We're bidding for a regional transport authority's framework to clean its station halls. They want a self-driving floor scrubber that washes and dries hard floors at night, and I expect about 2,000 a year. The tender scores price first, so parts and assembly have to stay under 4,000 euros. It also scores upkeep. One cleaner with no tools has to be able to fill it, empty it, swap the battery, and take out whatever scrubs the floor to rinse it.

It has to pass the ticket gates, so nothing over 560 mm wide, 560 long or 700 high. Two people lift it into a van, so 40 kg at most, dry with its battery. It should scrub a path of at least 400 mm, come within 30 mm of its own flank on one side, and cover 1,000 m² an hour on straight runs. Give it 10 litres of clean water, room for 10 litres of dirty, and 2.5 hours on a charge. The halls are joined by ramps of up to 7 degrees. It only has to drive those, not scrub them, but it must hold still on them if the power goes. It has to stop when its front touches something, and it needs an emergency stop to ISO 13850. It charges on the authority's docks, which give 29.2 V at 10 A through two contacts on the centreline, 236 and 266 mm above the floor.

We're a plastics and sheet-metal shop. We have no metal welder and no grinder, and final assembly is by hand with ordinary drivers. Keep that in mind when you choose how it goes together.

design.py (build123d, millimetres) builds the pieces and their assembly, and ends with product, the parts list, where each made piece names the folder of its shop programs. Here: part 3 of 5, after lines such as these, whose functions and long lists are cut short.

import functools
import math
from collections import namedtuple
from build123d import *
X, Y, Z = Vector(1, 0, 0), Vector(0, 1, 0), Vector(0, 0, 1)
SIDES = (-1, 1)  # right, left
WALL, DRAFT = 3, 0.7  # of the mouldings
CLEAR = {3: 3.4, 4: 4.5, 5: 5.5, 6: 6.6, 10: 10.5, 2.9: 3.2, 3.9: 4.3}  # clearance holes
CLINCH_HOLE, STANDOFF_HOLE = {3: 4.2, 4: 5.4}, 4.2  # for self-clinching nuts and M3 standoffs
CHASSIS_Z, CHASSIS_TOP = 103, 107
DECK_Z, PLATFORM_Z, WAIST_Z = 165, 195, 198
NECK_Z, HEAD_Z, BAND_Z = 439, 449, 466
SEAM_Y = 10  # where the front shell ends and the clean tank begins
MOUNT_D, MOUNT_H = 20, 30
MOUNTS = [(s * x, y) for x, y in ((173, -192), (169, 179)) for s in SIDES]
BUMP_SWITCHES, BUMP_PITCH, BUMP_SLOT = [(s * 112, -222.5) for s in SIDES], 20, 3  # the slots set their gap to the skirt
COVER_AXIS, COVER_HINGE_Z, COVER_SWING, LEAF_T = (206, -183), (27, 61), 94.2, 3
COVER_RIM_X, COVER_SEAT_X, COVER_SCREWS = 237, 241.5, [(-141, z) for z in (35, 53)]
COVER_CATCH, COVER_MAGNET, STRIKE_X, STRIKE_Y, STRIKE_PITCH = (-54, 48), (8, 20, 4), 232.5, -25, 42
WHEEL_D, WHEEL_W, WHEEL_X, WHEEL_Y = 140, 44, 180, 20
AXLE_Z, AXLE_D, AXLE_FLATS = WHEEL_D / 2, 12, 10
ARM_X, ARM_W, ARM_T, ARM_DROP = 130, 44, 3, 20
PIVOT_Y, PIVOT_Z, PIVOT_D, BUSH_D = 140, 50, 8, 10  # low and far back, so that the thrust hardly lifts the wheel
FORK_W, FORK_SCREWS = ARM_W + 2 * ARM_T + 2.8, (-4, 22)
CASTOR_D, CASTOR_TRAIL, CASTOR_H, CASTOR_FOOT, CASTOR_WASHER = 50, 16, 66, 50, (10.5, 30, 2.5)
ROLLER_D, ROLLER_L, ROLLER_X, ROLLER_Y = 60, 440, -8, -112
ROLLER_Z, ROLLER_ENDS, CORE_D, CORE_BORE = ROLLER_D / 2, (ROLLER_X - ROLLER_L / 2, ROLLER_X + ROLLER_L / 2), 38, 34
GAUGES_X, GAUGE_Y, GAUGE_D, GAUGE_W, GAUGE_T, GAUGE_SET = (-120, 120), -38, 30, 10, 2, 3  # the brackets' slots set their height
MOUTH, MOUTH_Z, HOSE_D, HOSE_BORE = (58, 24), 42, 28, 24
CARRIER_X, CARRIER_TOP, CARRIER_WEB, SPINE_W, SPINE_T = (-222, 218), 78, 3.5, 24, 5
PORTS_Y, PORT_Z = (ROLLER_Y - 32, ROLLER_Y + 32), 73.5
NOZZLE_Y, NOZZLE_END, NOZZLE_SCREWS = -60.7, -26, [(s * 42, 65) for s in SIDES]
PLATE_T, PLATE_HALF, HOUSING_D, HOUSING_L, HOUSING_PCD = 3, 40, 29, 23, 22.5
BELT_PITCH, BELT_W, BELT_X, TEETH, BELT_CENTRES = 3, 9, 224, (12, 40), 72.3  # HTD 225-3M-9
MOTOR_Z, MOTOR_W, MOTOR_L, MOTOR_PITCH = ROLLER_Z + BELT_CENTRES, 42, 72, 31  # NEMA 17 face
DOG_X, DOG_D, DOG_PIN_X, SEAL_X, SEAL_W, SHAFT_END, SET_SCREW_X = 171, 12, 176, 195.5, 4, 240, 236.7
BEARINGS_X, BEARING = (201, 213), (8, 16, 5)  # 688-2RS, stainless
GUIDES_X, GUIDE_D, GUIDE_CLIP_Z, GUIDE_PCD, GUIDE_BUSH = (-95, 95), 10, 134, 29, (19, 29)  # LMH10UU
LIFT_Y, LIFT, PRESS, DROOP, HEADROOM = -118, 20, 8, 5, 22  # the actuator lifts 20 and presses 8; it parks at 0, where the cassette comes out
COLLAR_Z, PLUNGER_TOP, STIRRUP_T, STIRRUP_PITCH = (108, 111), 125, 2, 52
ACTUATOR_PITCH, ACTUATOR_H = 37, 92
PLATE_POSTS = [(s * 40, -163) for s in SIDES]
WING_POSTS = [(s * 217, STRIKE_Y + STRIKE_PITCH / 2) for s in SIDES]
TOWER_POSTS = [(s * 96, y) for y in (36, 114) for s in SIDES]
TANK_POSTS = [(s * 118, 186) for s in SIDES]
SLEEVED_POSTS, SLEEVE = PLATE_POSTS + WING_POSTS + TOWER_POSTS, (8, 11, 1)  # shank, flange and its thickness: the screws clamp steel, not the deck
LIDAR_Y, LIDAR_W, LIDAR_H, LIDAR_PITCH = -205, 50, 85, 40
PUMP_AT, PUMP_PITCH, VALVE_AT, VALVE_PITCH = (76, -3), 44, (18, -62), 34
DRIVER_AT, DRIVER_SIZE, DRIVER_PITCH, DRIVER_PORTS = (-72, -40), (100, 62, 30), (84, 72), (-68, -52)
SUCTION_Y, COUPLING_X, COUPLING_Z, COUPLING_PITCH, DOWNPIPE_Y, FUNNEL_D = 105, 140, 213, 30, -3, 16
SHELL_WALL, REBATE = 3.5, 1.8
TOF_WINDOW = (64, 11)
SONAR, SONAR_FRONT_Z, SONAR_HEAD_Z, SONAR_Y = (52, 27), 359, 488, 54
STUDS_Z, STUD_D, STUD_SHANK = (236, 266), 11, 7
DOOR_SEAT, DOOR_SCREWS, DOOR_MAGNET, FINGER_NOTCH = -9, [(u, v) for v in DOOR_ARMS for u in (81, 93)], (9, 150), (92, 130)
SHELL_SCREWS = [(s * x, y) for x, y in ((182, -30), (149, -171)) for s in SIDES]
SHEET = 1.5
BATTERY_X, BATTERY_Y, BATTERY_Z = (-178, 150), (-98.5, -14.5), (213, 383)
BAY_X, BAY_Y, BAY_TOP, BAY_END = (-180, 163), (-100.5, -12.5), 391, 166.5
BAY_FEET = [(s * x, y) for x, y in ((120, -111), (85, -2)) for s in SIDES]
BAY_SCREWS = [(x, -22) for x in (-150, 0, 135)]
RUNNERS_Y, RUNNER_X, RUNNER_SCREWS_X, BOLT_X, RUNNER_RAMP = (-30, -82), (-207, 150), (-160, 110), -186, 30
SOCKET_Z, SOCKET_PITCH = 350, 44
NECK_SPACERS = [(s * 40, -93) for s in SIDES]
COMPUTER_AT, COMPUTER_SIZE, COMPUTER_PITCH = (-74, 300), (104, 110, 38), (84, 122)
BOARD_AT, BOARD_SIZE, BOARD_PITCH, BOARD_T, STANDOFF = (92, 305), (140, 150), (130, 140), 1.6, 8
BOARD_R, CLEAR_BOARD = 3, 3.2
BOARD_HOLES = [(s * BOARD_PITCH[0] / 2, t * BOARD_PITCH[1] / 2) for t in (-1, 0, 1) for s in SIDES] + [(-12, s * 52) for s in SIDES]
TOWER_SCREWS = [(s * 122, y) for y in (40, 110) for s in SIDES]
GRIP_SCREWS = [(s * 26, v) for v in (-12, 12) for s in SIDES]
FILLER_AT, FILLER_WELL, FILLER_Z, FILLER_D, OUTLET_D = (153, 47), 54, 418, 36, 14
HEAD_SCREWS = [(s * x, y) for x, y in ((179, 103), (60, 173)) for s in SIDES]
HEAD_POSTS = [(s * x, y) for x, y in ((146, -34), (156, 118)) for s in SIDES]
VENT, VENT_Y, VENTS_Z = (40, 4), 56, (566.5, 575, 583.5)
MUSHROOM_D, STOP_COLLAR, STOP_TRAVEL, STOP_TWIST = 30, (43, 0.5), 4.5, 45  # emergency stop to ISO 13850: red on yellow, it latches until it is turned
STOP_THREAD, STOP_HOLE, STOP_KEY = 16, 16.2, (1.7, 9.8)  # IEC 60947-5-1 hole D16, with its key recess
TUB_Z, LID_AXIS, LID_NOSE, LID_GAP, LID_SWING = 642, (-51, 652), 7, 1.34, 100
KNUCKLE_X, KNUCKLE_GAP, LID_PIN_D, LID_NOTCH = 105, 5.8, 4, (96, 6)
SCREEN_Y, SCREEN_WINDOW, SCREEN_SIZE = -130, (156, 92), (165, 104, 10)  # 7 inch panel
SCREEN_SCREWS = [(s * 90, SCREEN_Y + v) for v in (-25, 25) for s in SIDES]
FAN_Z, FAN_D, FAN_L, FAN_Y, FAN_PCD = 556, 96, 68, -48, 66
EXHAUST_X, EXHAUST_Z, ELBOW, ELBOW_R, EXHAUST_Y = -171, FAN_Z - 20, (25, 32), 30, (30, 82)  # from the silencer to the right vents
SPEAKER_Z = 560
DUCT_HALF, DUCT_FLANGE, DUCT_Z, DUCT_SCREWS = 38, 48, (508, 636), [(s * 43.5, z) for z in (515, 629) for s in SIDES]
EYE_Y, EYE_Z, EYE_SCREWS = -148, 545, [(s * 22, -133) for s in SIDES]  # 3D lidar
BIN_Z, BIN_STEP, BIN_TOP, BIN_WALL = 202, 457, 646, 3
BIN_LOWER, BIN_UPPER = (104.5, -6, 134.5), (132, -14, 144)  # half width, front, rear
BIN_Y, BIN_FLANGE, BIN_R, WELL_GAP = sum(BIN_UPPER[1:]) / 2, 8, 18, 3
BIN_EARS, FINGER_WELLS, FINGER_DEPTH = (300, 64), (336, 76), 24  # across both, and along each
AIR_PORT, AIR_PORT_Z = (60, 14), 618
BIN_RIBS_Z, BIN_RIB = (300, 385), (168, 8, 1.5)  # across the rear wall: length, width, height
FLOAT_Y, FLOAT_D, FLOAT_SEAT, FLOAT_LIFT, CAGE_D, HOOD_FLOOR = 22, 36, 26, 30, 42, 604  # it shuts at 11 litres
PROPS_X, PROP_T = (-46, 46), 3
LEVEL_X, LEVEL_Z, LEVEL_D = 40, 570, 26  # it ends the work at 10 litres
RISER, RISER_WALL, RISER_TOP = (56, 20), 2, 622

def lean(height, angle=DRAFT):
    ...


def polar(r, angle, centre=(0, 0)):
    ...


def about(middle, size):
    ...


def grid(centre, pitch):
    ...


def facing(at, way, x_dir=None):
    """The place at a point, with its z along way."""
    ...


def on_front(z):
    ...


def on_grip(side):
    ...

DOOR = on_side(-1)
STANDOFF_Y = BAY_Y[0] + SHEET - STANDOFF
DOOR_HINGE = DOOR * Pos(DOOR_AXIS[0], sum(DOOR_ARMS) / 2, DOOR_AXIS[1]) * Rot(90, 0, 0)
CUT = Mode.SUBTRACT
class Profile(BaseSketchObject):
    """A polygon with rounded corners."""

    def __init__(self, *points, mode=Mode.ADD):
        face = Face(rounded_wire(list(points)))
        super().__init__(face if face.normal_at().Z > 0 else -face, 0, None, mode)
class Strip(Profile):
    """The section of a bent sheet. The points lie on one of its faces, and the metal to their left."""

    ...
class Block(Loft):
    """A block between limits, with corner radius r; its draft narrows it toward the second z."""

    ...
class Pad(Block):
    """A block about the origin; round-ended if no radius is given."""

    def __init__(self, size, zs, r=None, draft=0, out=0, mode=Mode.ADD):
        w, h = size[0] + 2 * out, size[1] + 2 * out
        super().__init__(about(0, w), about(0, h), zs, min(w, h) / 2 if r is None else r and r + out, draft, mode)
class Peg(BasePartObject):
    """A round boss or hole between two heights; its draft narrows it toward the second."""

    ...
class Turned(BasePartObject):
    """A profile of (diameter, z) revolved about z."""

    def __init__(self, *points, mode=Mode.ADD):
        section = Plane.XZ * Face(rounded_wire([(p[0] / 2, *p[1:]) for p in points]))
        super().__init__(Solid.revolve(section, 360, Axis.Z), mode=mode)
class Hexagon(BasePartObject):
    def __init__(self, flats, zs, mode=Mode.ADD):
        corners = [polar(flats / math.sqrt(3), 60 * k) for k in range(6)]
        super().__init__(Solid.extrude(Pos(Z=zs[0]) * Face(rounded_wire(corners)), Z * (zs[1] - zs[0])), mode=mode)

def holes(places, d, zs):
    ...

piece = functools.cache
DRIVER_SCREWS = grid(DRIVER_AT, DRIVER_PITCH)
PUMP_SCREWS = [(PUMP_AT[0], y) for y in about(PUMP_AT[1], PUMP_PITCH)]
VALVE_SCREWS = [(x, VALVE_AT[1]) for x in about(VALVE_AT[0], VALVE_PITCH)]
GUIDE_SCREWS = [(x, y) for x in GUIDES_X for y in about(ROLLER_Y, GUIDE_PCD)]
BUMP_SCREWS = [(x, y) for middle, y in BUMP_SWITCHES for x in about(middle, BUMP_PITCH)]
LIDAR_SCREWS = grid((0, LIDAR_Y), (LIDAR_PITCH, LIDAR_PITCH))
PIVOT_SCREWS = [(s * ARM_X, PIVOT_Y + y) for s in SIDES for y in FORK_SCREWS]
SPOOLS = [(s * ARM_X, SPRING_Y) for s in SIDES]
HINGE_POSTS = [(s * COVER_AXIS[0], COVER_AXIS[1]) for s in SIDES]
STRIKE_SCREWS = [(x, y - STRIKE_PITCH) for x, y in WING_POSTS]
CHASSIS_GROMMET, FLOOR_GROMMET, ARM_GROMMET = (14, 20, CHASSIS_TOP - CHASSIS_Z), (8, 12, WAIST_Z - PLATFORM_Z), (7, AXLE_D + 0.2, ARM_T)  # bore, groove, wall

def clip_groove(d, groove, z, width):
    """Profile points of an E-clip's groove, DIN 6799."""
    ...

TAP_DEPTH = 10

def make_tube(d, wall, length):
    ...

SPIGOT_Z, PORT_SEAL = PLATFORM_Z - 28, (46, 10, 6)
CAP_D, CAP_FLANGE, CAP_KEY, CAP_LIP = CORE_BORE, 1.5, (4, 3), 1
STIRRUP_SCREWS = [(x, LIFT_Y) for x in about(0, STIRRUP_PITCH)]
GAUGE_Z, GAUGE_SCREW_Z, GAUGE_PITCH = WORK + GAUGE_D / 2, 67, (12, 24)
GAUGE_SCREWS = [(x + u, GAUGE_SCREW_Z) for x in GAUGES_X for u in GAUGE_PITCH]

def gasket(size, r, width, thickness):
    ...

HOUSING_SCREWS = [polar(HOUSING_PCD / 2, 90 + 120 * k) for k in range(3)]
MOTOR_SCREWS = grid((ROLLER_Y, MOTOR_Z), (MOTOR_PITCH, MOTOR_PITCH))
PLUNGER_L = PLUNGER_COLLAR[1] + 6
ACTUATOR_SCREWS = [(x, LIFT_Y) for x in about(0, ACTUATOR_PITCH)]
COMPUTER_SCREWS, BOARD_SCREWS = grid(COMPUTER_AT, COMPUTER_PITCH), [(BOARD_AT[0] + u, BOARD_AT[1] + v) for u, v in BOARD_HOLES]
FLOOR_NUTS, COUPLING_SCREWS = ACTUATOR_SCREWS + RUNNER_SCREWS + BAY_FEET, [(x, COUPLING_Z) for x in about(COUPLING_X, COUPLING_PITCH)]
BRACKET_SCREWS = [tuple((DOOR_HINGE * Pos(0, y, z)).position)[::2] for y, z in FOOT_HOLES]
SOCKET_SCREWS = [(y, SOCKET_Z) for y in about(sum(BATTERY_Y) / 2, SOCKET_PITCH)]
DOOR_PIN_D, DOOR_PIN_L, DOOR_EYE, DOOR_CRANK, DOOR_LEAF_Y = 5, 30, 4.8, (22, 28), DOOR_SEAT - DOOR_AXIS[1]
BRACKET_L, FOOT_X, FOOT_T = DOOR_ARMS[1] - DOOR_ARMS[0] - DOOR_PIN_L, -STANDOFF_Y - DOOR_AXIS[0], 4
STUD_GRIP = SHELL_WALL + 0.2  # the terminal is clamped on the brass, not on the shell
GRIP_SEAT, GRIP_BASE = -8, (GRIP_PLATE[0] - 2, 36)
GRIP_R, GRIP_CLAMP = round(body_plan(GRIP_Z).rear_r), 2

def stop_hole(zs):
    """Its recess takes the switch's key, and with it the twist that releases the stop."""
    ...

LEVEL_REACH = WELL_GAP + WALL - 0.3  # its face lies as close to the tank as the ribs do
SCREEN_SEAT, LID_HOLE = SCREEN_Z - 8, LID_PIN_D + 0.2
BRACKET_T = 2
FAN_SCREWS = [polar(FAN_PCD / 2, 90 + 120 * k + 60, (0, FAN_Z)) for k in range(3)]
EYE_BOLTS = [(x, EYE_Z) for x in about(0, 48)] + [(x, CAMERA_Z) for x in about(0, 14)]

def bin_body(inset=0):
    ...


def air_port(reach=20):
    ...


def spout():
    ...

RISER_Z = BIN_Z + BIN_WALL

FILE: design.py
@piece
def make_recovery_tank():
    half, front, rear = BIN_UPPER
    with BuildPart() as tank:
        add(bin_body())
        Block(about(0, 2 * (half + BIN_FLANGE)), (front - BIN_FLANGE, rear + BIN_FLANGE), (BIN_TOP - BIN_WALL, BIN_TOP), BIN_R + BIN_FLANGE)
        with Locations((0, BIN_Y)):  # it is carried by these ears
            Pad(BIN_EARS, (BIN_TOP - BIN_WALL, BIN_TOP), 8)
        for z in BIN_RIBS_Z:
            with Locations(facing((0, BIN_LOWER[2] - lean(BIN_STEP + 2 * BIN_WALL - z), z), Y)):
                Pad(BIN_RIB[:2], (-0.5, BIN_RIB[2]), 0, 55)
        add(spout())
        add([bin_body(BIN_WALL), air_port()], mode=CUT)
        for x in PROPS_X:  # the props are welded between these ribs
            for side in SIDES:
                Block(about(x + side * (PROP_T / 2 + 1.1), 2), (20, 110), (RISER_Z, RISER_Z + 10), draft=DRAFT)
        with Locations((0, SUCTION_Y)):  # the riser is welded into this socket
            Pad(RISER, (RISER_Z, RISER_Z + 12), draft=DRAFT, out=2.2)
            Pad(RISER, (RISER_Z + 12, RISER_Z), draft=0.6, out=0.15, mode=CUT)
            Pad((HOSE_BORE + 2, RISER[1] - 2 * RISER_WALL), (BIN_Z, RISER_Z), mode=CUT)
    return tank.part


@piece
def make_riser():
    with BuildPart() as riser:
        with BuildSketch():
            SlotOverall(*RISER)
            SlotOverall(*(size - 2 * RISER_WALL for size in RISER), mode=CUT)
        extrude(amount=RISER_TOP - RISER_Z)
    return riser.part


@piece
def make_tank_prop():
    """Drawn as (y, z). It holds the front and rear walls apart against the vacuum, and breaks the slosh."""
    step, top, play = BIN_STEP + BIN_WALL, BIN_TOP - 24, 0.1
    levels = [(size, z, lean(mouth - z)) for size, mouth, zs in ((BIN_LOWER, step + BIN_WALL, (RISER_Z, step + play)), (BIN_UPPER, BIN_TOP + BIN_WALL, (step + play, top))) for z in zs]
    front, rear = ([(size[k] + way * (BIN_WALL + play + narrow), z) for size, z, narrow in levels] for k, way in ((1, 1), (2, -1)))
    with BuildPart() as prop:
        with BuildSketch():
            Profile(*rear, *front[::-1])
            with Locations(*((BIN_Y, z) for z in range(RISER_Z + 44, top - 30, 75))):
                RectangleRounded(84, 56, 12, mode=CUT)
        extrude(amount=PROP_T)
    return prop.part


HOOD_SIZE, FLOAT_WALL = (AIR_PORT[0] + 12, 27), 2.5
FLOAT_HOOD = facing((0, BIN_UPPER[1] + BIN_WALL + lean(BIN_TOP + BIN_WALL - HOOD_FLOOR), HOOD_FLOOR), Y + Z * lean(1), -X)  # on the tank's front wall: y runs up, z backward
FLOAT_SEAT_AT = FLOAT_HOOD * Pos(0, lean(FLOAT_Y - BIN_UPPER[1] - BIN_WALL), FLOAT_Y - BIN_UPPER[1] - BIN_WALL) * Rot(90 - DRAFT, 0, 0)  # z runs down


def float_hood_body(inset=0):
    return Block(about(0, HOOD_SIZE[0] - 2 * inset), (inset, HOOD_SIZE[1] - inset), (-inset, FLOAT_Y - BIN_UPPER[1] + 20 - inset), 4 - inset, DRAFT, mode=Mode.PRIVATE)


def float_hole(reach=2):
    return FLOAT_HOOD.inverse() * FLOAT_SEAT_AT * Peg(FLOAT_SEAT + 4.2, (reach, -FLOAT_WALL - 1), mode=Mode.PRIVATE)


@piece
def make_float_hood():
    """Welded over the air port: all the air comes through the filter and the float's seat."""
    with BuildPart() as hood:
        add(float_hood_body())
        add([float_hood_body(FLOAT_WALL), float_hole()], mode=CUT)
    return hood.part


BALL_SEATED = math.sqrt(FLOAT_D ** 2 - FLOAT_SEAT ** 2) / 2 + 2  # the ball's centre below the hood, when it shuts
CAGE_FLOOR = BALL_SEATED + FLOAT_LIFT + FLOAT_D / 2
AIR_FILTER = (CAGE_D + 11, 6, round(CAGE_FLOOR))


def make_air_filter():
    """A sleeve, stretched over the float's cage. It comes out with the tank, and pulls off to be rinsed."""
    return make_tube(*AIR_FILTER)


BIN_SIZE = (2 * BIN_UPPER[0], BIN_UPPER[2] - BIN_UPPER[1])
BIN_SEAL_T, HANDLE, HANDLE_Y, LID_LAP = 3, (76, 48), 8, 5
TANK_SEAL = ([size - 2 * BIN_WALL for size in BIN_SIZE], BIN_R - BIN_WALL, 7, BIN_SEAL_T)


def handle_pocket(out=0):
    return Pos(0, HANDLE_Y) * Pad(HANDLE, (WALL if out == WALL else WALL + 1, -20 - out), 6, 2, out, mode=Mode.PRIVATE)


@piece
def make_tank_lid():
    """The suction draws it onto its seal. Its pocket is its grip."""
    with BuildPart() as lid:
        Pad(BIN_SIZE, (0, WALL), BIN_R, out=LID_LAP)
        Pad(BIN_SIZE, (0, -12), BIN_R, 1.5, -BIN_WALL - 0.2)
        Pad(BIN_SIZE, (-12, 0), BIN_R, DRAFT, -BIN_WALL - 2, mode=CUT)
        add(handle_pocket(WALL))
        add(handle_pocket(), mode=CUT)
    return lid.part


@piece
def make_tank_seal():
    return gasket(*TANK_SEAL)


def make_port_seal():
    return make_tube(*PORT_SEAL)


@piece
def make_power_board():
    with BuildPart() as board:
        with BuildSketch():
            RectangleRounded(*BOARD_SIZE, BOARD_R)
            with Locations(*BOARD_HOLES):
                Circle(CLEAR_BOARD / 2, mode=CUT)
        extrude(amount=BOARD_T)
    return board.part


# ---------------------------------------------------------------- standard parts

BUTTON_HEADS = {3: (5.7, 1.65, 2), 4: (7.6, 2.2, 2.5), 5: (9.5, 2.75, 3), 6: (10.5, 3.3, 4)}  # across, high, key
PAN_HEADS = {2.9: (5.5, 2.4), 3.9: (7.4, 3.2)}
CLIPS = {3.2: (7, 0.6), 6: (12, 0.7), 8: (16, 1)}  # by groove: across, thick
PITCH = {3: 0.5, 4: 0.7, 5: 0.8, 6: 1, 10: 1.5, 12: 1.75, 16: 1, 26: 1.5, 40: 3}


@piece
def make_screw(d, length):
    with BuildPart() as screw:
        if d in PAN_HEADS:
            head, high = PAN_HEADS[d]
            Turned((0, -length), (0.2 * d, -length), (d, 0.8 * d - length), (d, 0), (head, 0), (head, high, 0.4 * high), (0, high))
            for size in ((0.55 * head, 0.7), (0.7, 0.55 * head)):
                Pad(size, (high, 0.4 * high), 0, mode=CUT)
        else:
            head, high, key = BUTTON_HEADS[d]
            Turned((0, -length), (0.77 * d, -length), (d, 0.12 * d - length), (d, 0), (head, 0), (head, 0.15 * high), (0.85 * head, 0.55 * high), (0.45 * head + 0.4, high), (0, high))
            Hexagon(key, (0.35 * high, high), mode=CUT)
    return screw.part


@piece
def make_sunk_screw(d, length):
    with BuildPart() as screw:
        Turned((0, -length), (0.77 * d, -length), (d, 0.12 * d - length), (d, -0.62 * d), (2.24 * d, 0), (0, 0))
        Hexagon(0.62 * d, (-0.45 * d, 0), mode=CUT)
    return screw.part


@piece
def make_set_screw(d, length=5):
    with BuildPart() as screw:
        Turned((0, -length), (0.77 * d, -length), (d, 0.12 * d - length), (d, 0), (0, 0))
        Hexagon(d / 2, (-0.4 * length, 0), mode=CUT)
    return screw.part


@piece
def make_nut(d, flats, height, collar=0):
    with BuildPart() as nut:
        Hexagon(flats, (0, height))
        if collar:
            Turned((0, height), (flats - 1, height), (0.8 * flats, height + collar), (0, height + collar))
        Peg(d, (0, height + collar), mode=CUT)
    return nut.part


@piece
def make_clip(groove):
    across, thick = CLIPS[groove]
    with BuildPart() as clip:
        with BuildSketch():
            Circle(across / 2)
            Circle(groove / 2, mode=CUT)
            Profile((0, -0.4 * groove), (across, -0.6 * groove), (across, 0.6 * groove), (0, 0.4 * groove), mode=CUT)
        extrude(amount=thick)
    return clip.part


@piece
def make_turned(*points):
    """A bought piece that is round."""
    with BuildPart() as part:
        Turned(*points)
    return part.part


def make_ring(bore, outside, length):
    return make_tube(outside, (outside - bore) / 2, length)


def make_plug(d, length, edge=0.2):
    return make_turned((0, 0), (d - 2 * edge, 0), (d, edge), (d, length - edge), (d - 2 * edge, length), (0, length))


def make_grommet(bore, groove, wall):
    """Pushed in from above, its tapered lip first."""
    return make_turned((bore, -2), (groove - 1, -2), (groove + 1.6, 0), (groove, 0), (groove, wall), (groove + 4, wall), (groove + 4, wall + 1.5, 1), (bore, wall + 1.5))


def make_clinch_nut(thread):
    across, high = {3: (6.3, 1.5), 4: (7.9, 2)}[thread]
    return make_turned((thread, -0.9), (CLINCH_HOLE[thread], -0.9), (CLINCH_HOLE[thread], 0), (across, 0), (across, high), (thread, high))


def make_spacer(thread, flats, length):
    return make_nut(thread, flats, length)


# ---------------------------------------------------------------- bought units

HUB_BEARING, HUB_BEARINGS_Z = (15, 32, 9), (-21, 8)  # 6002-2RS
HUB_SHOULDER, HUB_END, HUB_RIM, STATOR_D, STATOR_W, HUB_SLOTS, HUB_POLES = ARM_X + ARM_W / 2 - WHEEL_X, -44, 116, 98, 20, 18, 20

@piece
def make_hub_stator():
    """The fixed axle, hollow for the cable, with its lamination stack and encoder board; z runs outward."""
    with BuildPart() as stator:
        Turned((7, HUB_END), (AXLE_D, HUB_END), (AXLE_D, HUB_SHOULDER), (20, HUB_SHOULDER), (20, HUB_BEARINGS_Z[0]), (HUB_BEARING[0], HUB_BEARINGS_Z[0]),
               (HUB_BEARING[0], HUB_BEARINGS_Z[1] + HUB_BEARING[2]), (0, HUB_BEARINGS_Z[1] + HUB_BEARING[2]), (0, -9), (7, -9))
        for side in SIDES:
            Block((side * AXLE_FLATS / 2, side * AXLE_D), (-8, 8), (HUB_END, HUB_SHOULDER), mode=CUT)
        Turned((14, -5), (56, -5), (56, -2 - STATOR_W / 2), (66, -2 - STATOR_W / 2), (66, STATOR_W / 2 - 2), (56, STATOR_W / 2 - 2), (56, 0), (14, 0))
        Peg(44, (-8, -5))
        with BuildSketch(Plane.XY.offset(-2 - STATOR_W / 2)):
            Circle(STATOR_D / 2)
            Circle(STATOR_D / 2 - 2.5, mode=CUT)
            with PolarLocations(STATOR_D / 2 - 1, HUB_SLOTS, 180 / HUB_SLOTS):
                Rectangle(6, 2.5, mode=CUT)
            with PolarLocations(39.5, HUB_SLOTS):
                Rectangle(15, 6)
        extrude(amount=STATOR_W)
    return stator.part


@piece
def make_hub_coil():
    with BuildPart() as coil:
        with BuildSketch(Plane.YZ.offset(34)):
            with Locations((0, -2)):
                RectangleRounded(11, STATOR_W + 6, 3)
                Rectangle(6, STATOR_W, mode=CUT)
        extrude(amount=11.5)
    return coil.part


@piece
def make_hub_magnets():
    with BuildPart() as magnets:
        Turned((STATOR_D + 1, -2 - STATOR_W / 2), (HUB_RIM - 6, -2 - STATOR_W / 2), (HUB_RIM - 6, STATOR_W / 2 - 2), (STATOR_D + 1, STATOR_W / 2 - 2))
        with PolarLocations(STATOR_D / 2 + 1.5, HUB_POLES):
            Pad((4, 1.5), (-20, 20), 0, mode=CUT)
    return magnets.part


BRAKE, BRAKE_Z = (44, 66), (STATOR_W / 2 - 2, WHEEL_W / 2 - 5)


def make_hub_brake():
    """Magnet, springs and armature; without current the springs press the armature on the disc."""
    return make_ring(*BRAKE, BRAKE_Z[1] - BRAKE_Z[0] - 1.8)


def make_brake_disc():
    return make_ring(*BRAKE, 1.5)


@piece
def make_hub_shell():
    half, (near, far), seat, wide = WHEEL_W / 2, HUB_BEARINGS_Z, HUB_BEARING[1], HUB_BEARING[2]
    with BuildPart() as shell:
        Turned((20.4, -half - 3), (40, -half - 3), (44, -half), (HUB_RIM, -half), (HUB_RIM, half - 1), (90, half - 1), (84, half), (0, half), (0, far + wide + 2), (26, far + wide + 2),
               (26, far + wide), (seat, far + wide), (seat, far), (seat + 8, far), (seat + 10, half - 5), (HUB_RIM - 6, half - 5), (HUB_RIM - 6, 4 - half), (seat + 10, 4 - half),
               (seat + 8, near + wide), (seat, near + wide), (seat, near), (26, near), (26, near - 1), (20.4, near - 1))
    return shell.part


def make_tyre():
    half = WHEEL_W / 2
    return make_turned((HUB_RIM, -half), (WHEEL_D, -half, 6), (WHEEL_D, half, 6), (HUB_RIM, half))


STEM_TOP = CASTOR_H + 60


def make_castor_stem():
    top = STEM_TOP
    return make_turned((0, CASTOR_H - 13), (18, CASTOR_H - 13), (18, CASTOR_H - 11.1), (11.8, CASTOR_H - 11.1), (11.8, CASTOR_H - 4), (34, CASTOR_H - 4), (34, CASTOR_H - 2), (24, CASTOR_H), (10, CASTOR_H), (10, top), (0, top))


@piece
def make_castor_fork():
    r = CASTOR_D / 2
    with BuildPart() as fork:
        with BuildSketch(Plane.YZ):
            Profile((-14, CASTOR_H - 9), (-10, r + 14, 8), (CASTOR_TRAIL - 4, r - 7, 6), (CASTOR_TRAIL + 9, r - 7, 6), (16, CASTOR_H - 9))
        extrude(amount=13, both=True)
        Block((-11, 11), (-40, 60), (0, CASTOR_H - 11), mode=CUT)
        Peg(40, (CASTOR_H - 11, CASTOR_H - 4.05))
        Peg(12, (CASTOR_H - 12, CASTOR_H), mode=CUT)
        with Locations(facing((0, CASTOR_TRAIL, r), X)):
            Peg(6, (-15, 15))
    return fork.part


def make_castor_wheel():
    return make_turned((6.2, -10.8), (14, -10.8), (16, -7), (36, -7), (38, -9.5), (CASTOR_D, -9.5, 4), (CASTOR_D, 9.5, 4), (38, 9.5), (36, 7), (16, 7), (14, 10.8), (6.2, 10.8))


@piece
def make_rubber_mount():
    with BuildPart() as mount:
        Turned((0, 0), (MOUNT_D, 0), (MOUNT_D, 3), (MOUNT_D - 4, MOUNT_H / 2, 20), (MOUNT_D, MOUNT_H - 3), (MOUNT_D, MOUNT_H), (0, MOUNT_H))
        for zs in ((0, 9), (MOUNT_H - 9, MOUNT_H)):
            Peg(6, zs, mode=CUT)
    return mount.part


def make_deck_sleeve():
    shank, flange, thick = SLEEVE
    return make_turned((CLEAR[5], 0), (flange, 0), (flange, thick), (shank, thick), (shank, WALL - 0.3), (shank - 0.6, WALL), (CLEAR[5], WALL))


def make_pivot_bush():
    return make_turned((PIVOT_D + 0.04, -1), (15, -1), (15, 0), (BUSH_D + 0.02, 0), (BUSH_D + 0.02, ARM_T), (PIVOT_D + 0.04, ARM_T))


GUIDE_FLANGE = 6


@piece
def make_guide_bush():
    with BuildPart() as bush:
        foot = CARRIER_TOP + HEADROOM - CHASSIS_TOP
        Peg(GUIDE_BUSH[0], (foot, foot + GUIDE_BUSH[1]))
        Pad((25, GUIDE_PCD + 11), (0, GUIDE_FLANGE))
        Peg(GUIDE_D + 0.03, (-30, 30), mode=CUT)
        holes([(0, y) for y in about(0, GUIDE_PCD)], CLEAR[4], (0, GUIDE_FLANGE))
    return bush.part


@piece
def make_lidar():
    with BuildPart() as lidar:
        Pad((LIDAR_W, LIDAR_W), (0, 54), 5)
        Turned((0, 54), (48, 54), (48, 60), (43, 60), (39, LIDAR_H - 3), (42, LIDAR_H - 3), (42, LIDAR_H, 1), (0, LIDAR_H))
        holes(grid((0, 0), (LIDAR_PITCH, LIDAR_PITCH)), 4, (0, 9))
    return lidar.part


PORT_H, PORT_AT, DRIVER_PORT_Z = 4, 16, 17


@piece
def make_wheel_driver():
    with BuildPart() as driver:
        Pad(DRIVER_SIZE[:2], (0, DRIVER_SIZE[2]), 3)
        Pad((DRIVER_SIZE[0], DRIVER_PITCH[1] + 10), (0, 3), 3)
        with GridLocations(9, 0, 10, 1):
            Pad((4, DRIVER_SIZE[1]), (DRIVER_SIZE[2] - 6, DRIVER_SIZE[2]), 0, mode=CUT)
        for x in DRIVER_PORTS:  # sockets: supply and link in front, the motors behind
            with Locations((x - DRIVER_AT[0], 0)):
                Pad((12, DRIVER_SIZE[1] + 2 * PORT_H), about(DRIVER_PORT_Z, 11), 0)
        holes(grid((0, 0), DRIVER_PITCH), CLEAR[4], (0, 3))
    return driver.part


PUMP_BARBS, BARB_Z = (-36, 40), 20


@piece
def make_pump():
    with BuildPart() as pump:
        Pad((20, PUMP_PITCH + 10), (0, 3), 3)
        Block((-28, 6), (-16, 16), (0, 36), 4)
        with Locations(facing((0, 0, BARB_Z), X)):
            Peg(28, (6, 32))
            Peg(5, PUMP_BARBS)
        holes([(0, y) for y in about(0, PUMP_PITCH)], CLEAR[4], (0, 3))
    return pump.part


@piece
def make_valve():
    with BuildPart() as valve:
        Pad((VALVE_PITCH + 10, 14), (0, 3), 3)
        Pad((20, 20), (0, 26), 2)
        Peg(19, (26, 46))
        with Locations(facing((0, 0, BARB_Z), Y)):
            Peg(5, (-17, 17))
        holes([(x, 0) for x in about(0, VALVE_PITCH)], CLEAR[4], (0, 3))
    return valve.part


BUMP_H = 7


@piece
def make_bump_switch():
    with BuildPart() as switch:
        Pad((BUMP_PITCH + 8, 16), (0, BUMP_H), 1.5)
        Block((-2, 2), (-17.5, -8), (2, 6), 1.5)
        holes([(x, 0) for x in about(0, BUMP_PITCH)], CLEAR[3], (0, BUMP_H))
    return switch.part


MOTOR_FACE = facing((CARRIER_X[1], ROLLER_Y, MOTOR_Z), X)


@piece
def make_roller_motor():
    with BuildPart() as motor:
        Pad((MOTOR_W, MOTOR_W), (-MOTOR_L, 0), 4)
        Peg(22, (0, 2))
        Turned((0, -52), (5.1, -52), (5.1, -46), (23, -46), (23, -9), (5.1, -9), (5.1, 2), (0, 2), mode=CUT)
        holes(grid((0, 0), (MOTOR_PITCH, MOTOR_PITCH)), 3, (-7, 0))
    return motor.part


@piece
def make_motor_rotor():
    with BuildPart() as rotor:
        Turned((0, -51.9), (5, -51.9), (5, -45), (22, -45), (22, -9.1), (5, -9.1), (5, 15.5), (0, 15.5))
        Block((2, 3), (-3, 3), (4, 16), mode=CUT)
    return rotor.part


def pulley_d(teeth):
    return teeth * BELT_PITCH / math.pi - 0.76  # HTD 3M


def toothed(teeth, zs):
    Peg(pulley_d(teeth), zs)
    with PolarLocations(pulley_d(teeth) / 2 - 0.3, teeth):
        Peg(1.8, zs, mode=CUT)


BELT_SPAN = (BELT_X - CARRIER_X[1], BELT_X + BELT_W - CARRIER_X[1])


@piece
def make_motor_pulley():
    near, far = BELT_SPAN[0] - 0.2, BELT_SPAN[1] + 0.2
    with BuildPart() as pulley:
        toothed(TEETH[0], (near, far))
        for zs in ((near - 0.6, near), (far, far + 0.6)):
            Peg(15, zs)
        with BuildSketch():
            Circle(2.52)
            with Locations((2.02, 0)):
                Rectangle(2, 6, align=(Align.MIN, Align.CENTER), mode=CUT)
        extrude(amount=20, mode=CUT)
    return pulley.part


@piece
def make_roller_pulley():
    end = SHAFT_END - CARRIER_X[1]
    with BuildPart() as pulley:
        toothed(TEETH[1], (BELT_SPAN[0] - 0.4, BELT_SPAN[1] + 0.4))
        Peg(10.4, (0, BELT_SPAN[0]))
        Peg(18, (BELT_SPAN[1], end))
        Peg(BEARING[0] + 0.03, (0, end), mode=CUT)
        with Locations(facing((0, 0, SET_SCREW_X - CARRIER_X[1]), Y)):
            Peg(4, (0, 10), mode=CUT)
    return pulley.part


@piece
def make_belt():
    small, large = (pulley_d(teeth) / 2 for teeth in TEETH)
    tilt = math.degrees(math.asin((large - small) / BELT_CENTRES))
    with BuildPart() as belt:
        with BuildSketch():
            for out, mode in ((1.3, Mode.ADD), (0.01, CUT)):
                with BuildLine():
                    low = ThreePointArc(*(polar(large + out, a) for a in (180 - tilt, 270, tilt)))
                    high = ThreePointArc(*(polar(small + out, a, (0, BELT_CENTRES)) for a in (tilt, 90, 180 - tilt)))
                    Line(low @ 1, high @ 0)
                    Line(high @ 1, low @ 0)
                make_face(mode=mode)
        extrude(amount=BELT_W)
    return belt.part


@piece
def make_roller_core():
    with BuildPart() as core:
        add(make_ring(CORE_BORE, CORE_D, ROLLER_L))
        with PolarLocations(CORE_D / 2, 2):
            for zs in ((0, CAP_KEY[1] + 0.3), (ROLLER_L - CAP_KEY[1] - 0.3, ROLLER_L)):
                Pad((8, CAP_KEY[0] + 0.1), zs, 0, mode=CUT)
    return core.part


BRISTLE_ROWS, BRISTLE_TWIST = 8, 90


@piece
def make_roller_bristles():
    """Rows of tufts, wound round the core."""
    with BuildSketch() as rows:
        Circle(CORE_D / 2 + 1)
        with PolarLocations(ROLLER_D / 2 - 5, BRISTLE_ROWS):
            Rectangle(14, 7)
        Circle(ROLLER_D / 2, mode=Mode.INTERSECT)
    with BuildPart() as bristles:
        add(Solid.extrude_linear_with_rotation(rows.face(), (0, 0, 0), (0, 0, ROLLER_L), BRISTLE_TWIST))
        Peg(CORE_D, (-1, ROLLER_L + 1), mode=CUT)
    return bristles.part


def make_gauge_wheel():
    bore, far = DOOR_PIN_D + 0.1, GAUGE_W - 0.2
    return make_turned((bore, 0.2), (9, 0.2), (10, 1), (GAUGE_D, 1, 2), (GAUGE_D, GAUGE_W - 1, 2), (10, GAUGE_W - 1), (9, far), (bore, far))


def make_thumb_screw():
    return make_turned((0, -10), (5, -10), (5, 0), (10, 0), (10, 7.5), (20, 7.5), (20, 11.5, 0.8), (0, 11.5))


def make_water_fitting():
    return make_turned((2.5, -3.5), (5, -3.5), (5, 0), (10, 0), (10, 14), (6, 14), (6, 4), (2.5, 4))


ROD_TOP = WAIST_Z + 34


@piece
def make_lift_actuator():
    with BuildPart() as case:
        Pad((ACTUATOR_PITCH + 11, 26), (0, 4), 5)
        Turned((0, -6), (14, -6), (14, 0), (26, 0), (26, ACTUATOR_H, 2), (0, ACTUATOR_H))
        Peg(10.1, (-6, ROD_TOP + LIFT + 1 - WAIST_Z), mode=CUT)
        holes([(x, 0) for x in about(0, ACTUATOR_PITCH)], CLEAR[4], (0, 4))
    return case.part


def make_lift_rod():
    return make_turned((0, TAP_DEPTH), (4, TAP_DEPTH), (4, 0), (10, 0), (10, ROD_TOP - PLUNGER_TOP), (0, ROD_TOP - PLUNGER_TOP))


PIN_BLOCK_Z, PIN_BLOCK_T, PIN_LIFT = (BATTERY_Z[0] + 4, BATTERY_Z[0] + 62), 15, 8
BOLT_SCREWS = [(RUNNERS_Y[0] + s * 7.5, sum(PIN_BLOCK_Z) / 2 + s * 18) for s in SIDES]


@piece
def make_battery():
    (outer, inner), middle = BATTERY_X, sum(BATTERY_Y) / 2
    with BuildPart() as pack:
        Block(BATTERY_X, BATTERY_Y, BATTERY_Z, 3)
        with Locations(Plane.YZ):
            holes(BOLT_SCREWS, 3, (outer, outer + 8))
        with BuildSketch(Plane.XZ.offset(-middle)):  # handle
            Strip((outer, 352), (outer - 16, 352), (outer - 16, 288), (outer, 288), t=3)
        extrude(amount=9, both=True)
        Block((inner - 9, inner), about(middle, 30.4), about(SOCKET_Z, 16.4), mode=CUT)
    return pack.part


@piece
def make_bolt_case():
    with BuildPart() as case:
        Block((BATTERY_X[0] - PIN_BLOCK_T, BATTERY_X[0]), about(RUNNERS_Y[0], 22), PIN_BLOCK_Z, 1)
        holes([(BOLT_X, RUNNERS_Y[0])], 6.2, PIN_BLOCK_Z)
        holes([(BOLT_X, RUNNERS_Y[0])], 8.6, (PIN_BLOCK_Z[1] - 34, PIN_BLOCK_Z[1] - 30 + PIN_LIFT))
        with Locations(Plane.YZ):
            holes(BOLT_SCREWS, CLEAR[3], (BATTERY_X[0] - PIN_BLOCK_T, BATTERY_X[0]))
    return case.part


def make_battery_pin():
    length = PIN_BLOCK_Z[1] - BATTERY_Z[0] + 6
    return make_turned((0, -length), (4, -length), (6, 1 - length), (6, -32), (8.4, -32), (8.4, -30), (6, -30), (6, 0), (9, 0), (9, 7), (14, 7), (14, 12, 1.5), (0, 12))


@piece
def make_battery_socket():
    depth = BAY_END - SHEET - BATTERY_X[1]
    with BuildPart() as socket:
        Pad((SOCKET_PITCH + 10, 28), (0, depth), 3)
        Pad((30, 16), (depth, depth + 8), 2, 3)
        holes([(x, 0) for x in about(0, SOCKET_PITCH)], 3, (0, 9))
    return socket.part


@piece
def make_computer():
    with BuildPart() as case:
        Pad(COMPUTER_SIZE[:2], (0, COMPUTER_SIZE[2]), 3)
        Pad((COMPUTER_SIZE[0], COMPUTER_PITCH[1] + 10), (0, 2.5), 3)
        with GridLocations(8, 0, 12, 1):
            Pad((4, COMPUTER_SIZE[1]), (COMPUTER_SIZE[2] - 10, COMPUTER_SIZE[2]), 0, mode=CUT)
        with Locations(*((x - COMPUTER_AT[0], COMPUTER_SIZE[1] / 2) for x in range(-110, -40, 12)), (-42 - COMPUTER_AT[0], -COMPUTER_SIZE[1] / 2)):  # sockets
            Pad((8, 2 * PORT_H), about(PORT_AT, 14), 0)
        holes(grid((0, 0), COMPUTER_PITCH), CLEAR[3], (0, 2.5))
    return case.part


SONAR_DEPTH = 16


def barbs(reach, wall):
    """Two sprung catches behind a wall, on a body that reaches so far along y."""
    with BuildPart() as catches:
        for side in SIDES:
            with BuildSketch(Plane.YZ):
                Profile((side * (reach - 0.5), -wall - 0.1), (side * (reach + 0.7), -wall - 0.1), (side * (reach - 0.5), -wall - 5))
            extrude(amount=2, both=True)
    return catches.part


@piece
def make_sonar():
    with BuildPart() as sonar:
        Pad(SONAR, (0, 1.6), draft=20)
        Pad(SONAR, (-SONAR_DEPTH, 0), out=-2)
        add(barbs(SONAR[1] / 2 - 2, SHELL_WALL))
        with GridLocations(23, 0, 2, 1):
            Turned((17, 0.7), (19.5, 0.7), (19.5, 2), (17, 2), mode=CUT)
    return sonar.part


@piece
def make_floor_camera():
    with BuildPart() as camera:
        Pad(TOF_WINDOW, (-SHELL_WALL, -0.8), out=-0.2)
        Pad(TOF_WINDOW, (-SHELL_WALL - 11, -SHELL_WALL), out=1.5)
        with GridLocations(20, 0, 3, 1):
            Peg(6, (-1.6, 0), mode=CUT)
    return camera.part


@piece
def make_ring_terminal():
    with BuildPart() as terminal:
        Peg(11, (0, 1))
        Block((0, 14), (-2.5, 2.5), (0, 1))
        Block((8, 14), (-2.5, 2.5), (1, 4))
        Peg(3.2, (0, 1), mode=CUT)
    return terminal.part


LID_GRIP = KNUCKLE_GAP + 2 * WALL + 0.4


def make_clevis_pin():
    return make_turned((0, -1), (7, -1), (7, 0), (LID_PIN_D, 0), *clip_groove(LID_PIN_D, 3.2, LID_GRIP, 0.65), (LID_PIN_D, LID_GRIP + 2), (0, LID_GRIP + 2))


@piece
def make_shoulder_screw(length=DOOR_PIN_L, thread=7):
    top = length + 4
    with BuildPart() as screw:
        Turned((0, -thread), (3.1, -thread), (4, 0.5 - thread), (4, 0), (DOOR_PIN_D, 0), (DOOR_PIN_D, length), (9, length), (9, top, 0.4), (0, top))
        Hexagon(2.5, (top - 2.5, top), mode=CUT)
    return screw.part


@piece
def make_block_magnet():
    with BuildPart() as magnet:
        Pad(COVER_MAGNET, (0, COVER_MAGNET[2]), 0.3)
    return magnet.part


def make_tank_valve():
    return make_turned((4, -14), (OUTLET_D - 0.1, -14), (OUTLET_D - 0.1, 0), (22, 0), (22, 0.7), (10, 0.7), (10, 10), (7, 13), (4, 13))


@piece
def make_tank_socket():
    with BuildPart() as socket:
        Turned((0, -SHEET), (FUNNEL_D + 2, -SHEET), (FUNNEL_D + 2, 0), (FUNNEL_D + 3, 0), (FUNNEL_D + 3, 18), (0, 18))
        Pad((COUPLING_PITCH + 9, 9), (STANDOFF - SHEET, STANDOFF - SHEET + 3))
        holes([(x, 0) for x in about(0, COUPLING_PITCH)], CLEAR[3], (0, 18))
        Turned((0, -SHEET), (FUNNEL_D, -SHEET), (10.1, 4 - SHEET), (10.1, 12), (0, 12), mode=CUT)  # the funnel catches the plug 4 off centre
        with Locations(facing((0, 0, SEAM_Y - SHEET - DOWNPIPE_Y), -Y)):
            Peg(5, (7, 18))
    return socket.part


def make_filler_neck():
    return make_turned((30, -WALL), (FILLER_D - 0.1, -WALL), (FILLER_D - 0.1, 0), (46, 0), (46, 1.5), (40, 1.5), (40, 10), (30, 10))


@piece
def make_filler_cap():
    with BuildPart() as cap:
        Turned((40, 2), (45, 2), (45, 12, 1), (0, 12), (0, 10), (40, 10))
        Pad((40, 5), (12, 18.5), draft=3)
    return cap.part


TUBE_SENSOR = (28, 22, 24)


@piece
def make_tube_sensor():
    """The pump's suction tube runs through it: air in the tube says that the clean tank is empty."""
    with BuildPart() as sensor:
        Pad(TUBE_SENSOR[:2], (0, TUBE_SENSOR[2]), 3)
        Peg(6.2, (0, TUBE_SENSOR[2]), mode=CUT)
        Peg(FLOOR_GROMMET[1] + 6, (0, 1), mode=CUT)
    return sensor.part


@piece
def make_level_sensor():
    with BuildPart() as sensor:
        Peg(LEVEL_D, (0, 12))
        Peg(LEVEL_D + 8, (LEVEL_REACH, LEVEL_REACH + 2))
    return sensor.part


STOP_BEZEL, STOP_BODY, STOP_THREAD_L, STOP_STEM, STOP_NUT = (22, 8), (14.5, 30), 12, (10, 12), (19, 4)


@piece
def make_stop_switch():
    """From the face that bears on the collar. Its latch and contacts are inside; the nut passes over its terminals."""
    (body, depth), (bezel, top), bore, floor = STOP_BODY, STOP_BEZEL, STOP_STEM[0] + 0.1, -STOP_STEM[1] - STOP_TRAVEL
    with BuildPart() as switch:
        Turned((0, -depth), (body, -depth), (body, -STOP_THREAD_L - 1), (STOP_THREAD, -STOP_THREAD_L), (STOP_THREAD, 0), (bezel, 0), (bezel, top), (bore, top), (bore, floor), (0, floor))
        Block(about(0, STOP_KEY[0] - 0.2), (body / 2, STOP_KEY[1] - 0.2), (0, -WALL))
    return switch.part


@piece
def make_stop_plunger():
    """The mushroom, released; its rim is fluted for the fingers."""
    (stem, length), under = STOP_STEM, STOP_BEZEL[1] + STOP_TRAVEL + 0.5
    top = under + 8
    with BuildPart() as plunger:
        Turned((0, -length), (stem, -length), (stem, under), (MUSHROOM_D, under, 0.5), (MUSHROOM_D, top, 4), (0, top))
        with PolarLocations(MUSHROOM_D / 2 + 1.5, 10):
            Peg(5, (under, top), mode=CUT)
    return plunger.part


@piece
def make_stop_collar():
    with BuildPart() as collar:
        Peg(STOP_COLLAR[0], (-STOP_COLLAR[1], 0))
        add(stop_hole((-STOP_COLLAR[1], 0)), mode=CUT)
    return collar.part


@piece
def make_screen():
    with BuildPart() as screen:
        Pad(SCREEN_SIZE[:2], (-SCREEN_SIZE[2], 0), 3)
        with Locations(*((x, y - SCREEN_Y) for x, y in SCREEN_SCREWS)):
            Pad((17, 9), (-SCREEN_SIZE[2], 2 - SCREEN_SIZE[2]), 2)
            Peg(CLEAR[2.9], (-SCREEN_SIZE[2], 0), mode=CUT)
    return screen.part


FAN_OUTLET = (-52, -20, 22)  # in the fan's own place


@piece
def make_fan():
    with BuildPart() as fan:
        Turned((0, 10), (34, 10), (34, 0), (FAN_D, 0, 3), (FAN_D, 40, 6), (62, 40), (58, FAN_L, 4), (0, FAN_L))
        with Locations(facing((0, *FAN_OUTLET[1:]), X)):
            Peg(30, (FAN_OUTLET[0], 0))
            Peg(26, (FAN_OUTLET[0], FAN_OUTLET[0] + 10), mode=CUT)
        holes([(x, z - FAN_Z) for x, z in FAN_SCREWS], 4, (0, 9))
    return fan.part


SILENCER_L, SPIGOT_L = 62, 14


def make_silencer():
    spigot = ELBOW[0] + 0.4
    return make_turned((22, -8), (26, -8), (26, 0), (42, 0, 3), (42, SILENCER_L, 3), (spigot, SILENCER_L), (spigot, SILENCER_L + SPIGOT_L - 2), (spigot - 1.4, SILENCER_L + SPIGOT_L), (22, SILENCER_L + SPIGOT_L))


ELBOW_START = (FAN_OUTLET[0] - SILENCER_L - 1, FAN_Y - FAN_OUTLET[2])


@piece
def make_exhaust_elbow():
    with BuildPart() as elbow:
        with BuildLine() as path:
            FilletPolyline(ELBOW_START, (EXHAUST_X, ELBOW_START[1]), (EXHAUST_X, EXHAUST_Y[0] + 8), radius=ELBOW_R)
        with BuildSketch(Plane(ELBOW_START, z_dir=-X)):
            Circle(ELBOW[1] / 2)
            Circle(ELBOW[0] / 2, mode=CUT)
        sweep(path=path.line)
    return elbow.part


@piece
def make_float_cage():
    """z runs down from the hood. Its neck snaps into the hood's floor."""
    d, floor = CAGE_D, CAGE_FLOOR
    with BuildPart() as cage:
        Turned((FLOAT_SEAT, -FLOAT_WALL - 3), (FLOAT_SEAT + 3, -FLOAT_WALL - 3), (FLOAT_SEAT + 5, -FLOAT_WALL - 0.1), (FLOAT_SEAT + 4, -FLOAT_WALL - 0.1), (FLOAT_SEAT + 4, 0),
               (d + 4, 0), (d + 4, 2), (d, 2), (d, floor + 2), (0, floor + 2), (0, floor), (FLOAT_D + 2, floor), (FLOAT_D + 2, 2), (FLOAT_SEAT, 2))
        with PolarLocations(d / 2, 6):
            Pad((10, 14), (5, floor - 3), 0, mode=CUT)
    return cage.part


@piece
def make_float_ball():
    with BuildPart() as ball:
        Sphere(FLOAT_D / 2)
    return ball.part


@piece
def make_lidar_3d():
    with BuildPart() as lidar:
        Pad((64, 44), (0, 42), 5)
        Pad((50, 24), (42, 44), 8)
        holes([(x, 0) for x, z in EYE_BOLTS[:2]], 3, (0, 8))
    return lidar.part


@piece
def make_camera():
    with BuildPart() as camera:
        Pad((22, 20), (0, 36), 2)
        Peg(12, (36, 49))
        holes([(x, 0) for x, z in EYE_BOLTS[2:]], 3, (0, 8))
    return camera.part


@piece
def make_speaker():
    with BuildPart() as speaker:
        Pad((46, 30), (0, 12), 4)
        Pad((41, 23), (10, 12), 3, mode=CUT)
    return speaker.part


@piece
def make_antenna():
    with BuildPart() as antenna:
        Pad((14, 60), (0, 1), 1)
    return antenna.part


# ---------------------------------------------------------------- places


def up(points, z):
    return [Pos(x, y, z) for x, y in points]


def down(points, z):
    return [Pos(x, y, z) * Rot(180, 0, 0) for x, y in points]


def forward(points, y, way=-Y):
    return [facing((x, y, z), way) for x, z in points]


def sideways(points, x, way=X):
    return [facing((x, y, z), way) for y, z in points]


def on_roller(x, way=X):
    return facing((x, ROLLER_Y, ROLLER_Z), way)


HUBS = [facing((s * WHEEL_X, WHEEL_Y, AXLE_Z), X * s) for s in SIDES]
PIVOTS = [facing((s * (ARM_X + FORK_W / 2), PIVOT_Y, PIVOT_Z), X * -s) for s in SIDES]
BUSHES = [facing((s * ARM_X + e * ARM_W / 2, PIVOT_Y, PIVOT_Z), X * -e) for s in SIDES for e in SIDES]
COVER_HINGES = [Pos(s * COVER_AXIS[0], COVER_AXIS[1], sum(COVER_HINGE_Z) / 2) * Rot(0, 90 + 90 * s, 0) for s in SIDES]
GAUGES = [facing((x, GAUGE_Y, GAUGE_Z), -X) for x in GAUGES_X]
DOOR_PINS = [DOOR_HINGE * facing((0, 0, s * BRACKET_L / 2), Z * s) for s in SIDES]
LID_PINS = [facing((s * (KNUCKLE_X + LID_GRIP / 2 - 0.1), *LID_AXIS), X * -s) for s in SIDES]
HOSE_CLIPS = [facing((0, NOZZLE_END - 11, MOUTH_Z), Y), Pos(0, SUCTION_Y, SPIGOT_Z + 2)]
STUD_BACKS = [on_front(z) * Pos(Z=-STUD_GRIP) * Rot(180, 0, 0) for z in STUDS_Z]
FILLER = Pos(*FILLER_AT, FILLER_Z)
FAN = facing((0, FAN_Y, FAN_Z), -Y)
SPEAKER = facing((BIN_UPPER[0] + WELL_GAP + WALL - lean(TUB_Z - SPEAKER_Z), VENT_Y, SPEAKER_Z), X - Z * lean(1))  # it faces the left vents, and leaves them free
ANTENNA_AT = (-128, -110)

# Screws by what they hold: body, (thread, length), places. Those in metal that have no lock nut get medium threadlocker, as do the axle nuts.
# From below, the head drops out after the screws of its guide posts and stirrup; after those of the deck posts too, deck and body lift off as one.
FIXINGS = {
    "pivot forks": ("frame", (5, 16), up(PIVOT_SCREWS, CHASSIS_TOP)),
    "spring guides": ("frame", (5, 12), up(SPOOLS, CHASSIS_TOP)),
    "hinge posts": ("frame", (5, 12), up(HINGE_POSTS, CHASSIS_TOP)),
    "posts": ("frame", (5, 12), down(PLATE_POSTS + TOWER_POSTS + TANK_POSTS, CHASSIS_Z) + down(WING_POSTS, CHASSIS_Z - SHEET)),
    "strikes": ("frame", (4, 6), down(STRIKE_SCREWS, CHASSIS_Z - SHEET)),
    "lidar": ("frame", (4, 10), down(LIDAR_SCREWS, CHASSIS_Z)),
    "mounts": ("frame", (6, 10), down(MOUNTS, CHASSIS_Z)),
    "units": ("frame", (4, 8), up(DRIVER_SCREWS + PUMP_SCREWS + VALVE_SCREWS, CHASSIS_TOP + 3)),
    "guide bushes": ("frame", (4, 10), up(GUIDE_SCREWS, CHASSIS_TOP + GUIDE_FLANGE)),
    "bump switches": ("frame", (3, 16), up(BUMP_SCREWS, CHASSIS_TOP + BUMP_H)),
    "guide posts": ("head", (5, 12), down([(x, ROLLER_Y) for x in GUIDES_X], CARRIER_TOP - SPINE_T)),
    "plunger": ("head lift", (4, 30), down([(0, LIFT_Y)], PLUNGER_TOP - PLUNGER_L)),
    "gauges": ("head", (3, 6), forward(GAUGE_SCREWS, NOZZLE_Y + GAUGE_T, Y)),
    "stirrup": ("head", (4, 10), down(STIRRUP_SCREWS, CARRIER_TOP - SPINE_T)),
    "nozzle": ("head", (2.9, 9.5), forward(NOZZLE_SCREWS, NOZZLE_Y - 3)),
    "drive plate": ("head", (4, 12), sideways([(y, PORT_Z) for y in PORTS_Y], CARRIER_X[1] + PLATE_T)),
    "drive": ("head", (3, 8), sideways([(ROLLER_Y + y, ROLLER_Z + z) for y, z in HOUSING_SCREWS] + MOTOR_SCREWS, CARRIER_X[1] + PLATE_T)),
    "skirt": ("frame", (6, 10), up(MOUNTS, CHASSIS_TOP + MOUNT_H + WALL)),
    "right cover": ("right cover", (2.9, 9.5), sideways(COVER_SCREWS, LEAF_T - COVER_SEAT_X)),
    "left cover": ("frame", (2.9, 9.5), sideways(COVER_SCREWS, COVER_SEAT_X - LEAF_T, -X)),
    "belt guard": ("frame", (2.9, 9.5), sideways([COVER_CATCH], STRIKE_X - SHEET, -X)),
    "body floor": ("frame", (5, 12), up(PLATE_POSTS, WAIST_Z)),
    "tower": ("frame", (5, 12), up(TOWER_POSTS, PLATFORM_Z + SHEET)),
    "wings": ("frame", (5, 16), up(WING_POSTS, WAIST_Z + SHEET)),
    "coupling": ("frame", (3, 8), forward(COUPLING_SCREWS, SEAM_Y - STANDOFF - 3)),
    "actuator": ("frame", (4, 10), up(ACTUATOR_SCREWS, WAIST_Z + 4)),

    "bay wall": ("frame", (3, 6), up(BAY_SCREWS, BAY_TOP)),
    "bay feet": ("frame", (4, 8), up(BAY_FEET, WAIST_Z + SHEET)),
    "neck spacers": ("frame", (4, 8), down(NECK_SPACERS, BAY_TOP - SHEET)),
    "socket": ("frame", (3, 8), sideways(SOCKET_SCREWS, BAY_END)),
    "electronics": ("frame", (3, 6), forward(COMPUTER_SCREWS, STANDOFF_Y - 2.5) + forward(BOARD_SCREWS, STANDOFF_Y - BOARD_T)),
    "battery bolt": ("battery", (3, 20), sideways(BOLT_SCREWS, BATTERY_X[0] - PIN_BLOCK_T, -X)),
    "studs": ("frame", (3, 6), [back * Pos(Z=1) for back in STUD_BACKS]),
    "door": ("door", (2.9, 9.5), [DOOR * place for place in down(DOOR_SCREWS, DOOR_SEAT - LEAF_T)]),
    "door bracket": ("frame", (3, 8), forward(BRACKET_SCREWS, STANDOFF_Y - FOOT_T)),
    "grips": ("clean tank", (2.9, 9.5), [on_grip(s) * place for s in SIDES for place in up(GRIP_SCREWS, GRIP_SEAT + GRIP_CLAMP)]),
    "head posts": ("frame", (4, 10), down(HEAD_POSTS, HEAD_Z - WALL)),
    "neck": ("frame", (4, 10), up(TOWER_SCREWS, HEAD_Z)),
    "fan": ("frame", (4, 8), forward(FAN_SCREWS, FAN_Y + BRACKET_T, Y)),
    "fan duct": ("frame", (2.9, 9.5), forward(DUCT_SCREWS, FAN_Y)),
    "fan bracket": ("frame", (4, 12), up(NECK_SPACERS, HEAD_Z + BRACKET_T)),
    "eyes": ("frame", (3, 8), forward(EYE_BOLTS, EYE_Y + BRACKET_T, Y)),
    "sensor bracket": ("frame", (2.9, 9.5), up(EYE_SCREWS, HEAD_Z + BRACKET_T)),
    "head shell": ("frame", (3.9, 13), up(HEAD_SCREWS, HEAD_Z + WALL)),
    "band": ("frame", (3.9, 25), up(SHELL_SCREWS, HEAD_Z + 2 * WALL)),
    "screen": ("frame", (2.9, 9.5), down(SCREEN_SCREWS, SCREEN_SEAT - 2)),
    "top deck": ("frame", (4, 10), up(HEAD_POSTS, TUB_Z)),
}


def screw_name(d, length):
    return f"Tapping screw {d}x{length}" if d in PAN_HEADS else f"Screw M{d}x{length}"


def screws(d, length):
    return [place * make_screw(d, length) for body, size, places in FIXINGS.values() if size == (d, length) for place in places]


def screws_of(role):
    """The copies of one set of screws."""
    size, places = FIXINGS[role][1:]
    before = sum(len(FIXINGS[other][2]) for other in list(FIXINGS)[:list(FIXINGS).index(role)] if FIXINGS[other][1] == size)
    return [f"{screw_name(*size)}-{before + k + 1}" for k in range(len(places))]


def copies(name, *numbers):
    """Copies 1 to n, or those from the first number to the second."""
    return [f"{name}-{k}" for k in range(numbers[0] if len(numbers) > 1 else 1, numbers[-1] + 1)]


def one(*names, k=1):
    return [f"{name}-{k}" for name in names]


def put(names, way=Z, travel=60, **more):
    return {"put": [names] if isinstance(names, str) else names, "from": list(way), "travel": travel, **more}


def drive(*roles):
    """Steps that drive these sets of screws, each along its own axis."""
    steps = []
    for role in roles:
        ways = {}
        for name, place in zip(screws_of(role), FIXINGS[role][2]):
            ways.setdefault(tuple(round(v, 5) for v in Plane(place).z_dir), []).append(name)
        steps += [put(names, way, FIXINGS[role][1][1] + 2) for way, names in ways.items()]
    return steps


def group(name, first, *steps):
    return {"group": name, "steps": [{"put": [first] if isinstance(first, str) else first}, *steps]}


def normal(place):
    return Plane(place).z_dir


def tapped(d, starts, way, depth):
    return [{"male": False, "d": d, "pitch": PITCH[d], "from": list(Vector(p)), "to": list(Vector(p) + way * depth)} for p in starts]


def stud(d, z0, z1):
    return [{"male": True, "d": d, "pitch": PITCH[d], "from": [0, 0, z0], "to": [0, 0, z1]}]


def made(name, material, finish, **more):
    return {name: {"folder": name.lower().replace(" ", "_"), "material": material, "finish": finish, **more}}


def unit(what, **parts):
    """A bought unit: each of its pieces with material, finish, grams and threads."""
    return {name.replace("_", " "): {"bought": what, **dict(zip(("material", "finish", "grams", "threads"), facts))} for name, facts in parts.items()}


def hinge(name, on, at, axis, moves=None, **more):
    return {"name": name, "type": "hinge", "on": on, "moves": moves or name, "at": list(at), "axis": list(axis), **more}


def slide(name, on, at, axis, span, moves=None, **more):
    return {**hinge(name, on, at, axis, moves, range=span, **more), "type": "slide"}


def turn_slide(name, on, at, axis, span, turn, **more):
    return {**hinge(name, on, at, axis, range={"slide": span, "turn": turn}, **more), "type": "turn-slide"}


def stops(joint, *ends):
    return [{"joint": joint, "at": at, "between": between} for at, *between in ends]


# ---------------------------------------------------------------- cables and hoses

BEND, PLUG_H = 3.4, 6  # a bend's radius in diameters; where a lead leaves its plug


def cable(d, *points, finish="black rubber"):
    """Through corner points, bent at each. A body's name holds for the points after it."""
    body, marks = "frame", []
    for point in points:
        if isinstance(point, str):
            body = point
        else:
            marks.append((body, Vector(point)))
    ways = [(b[1] - a[1]).normalized() for a, b in zip(marks, marks[1:])]
    through = [(*marks[0], ways[0])]
    for (body, p), a, b in zip(marks[1:], ways, ways[1:]):
        half, r = math.radians(a.get_angle(b)) / 2, BEND * d
        start, middle, end = p - a * r * math.tan(half), p + (b - a) * (r * math.tan(half / 2) / math.cos(half) / 2), p + b * r * math.tan(half)
        through += [(body, start, a), (body, middle, (a + b).normalized()), (body, end, b)] if half > 0.01 else [(body, p, a)]
    return {"d": d, "finish": finish, "through": [[body, list(p), list(way)] for body, p, way in through + [(*marks[-1], ways[-1])]]}
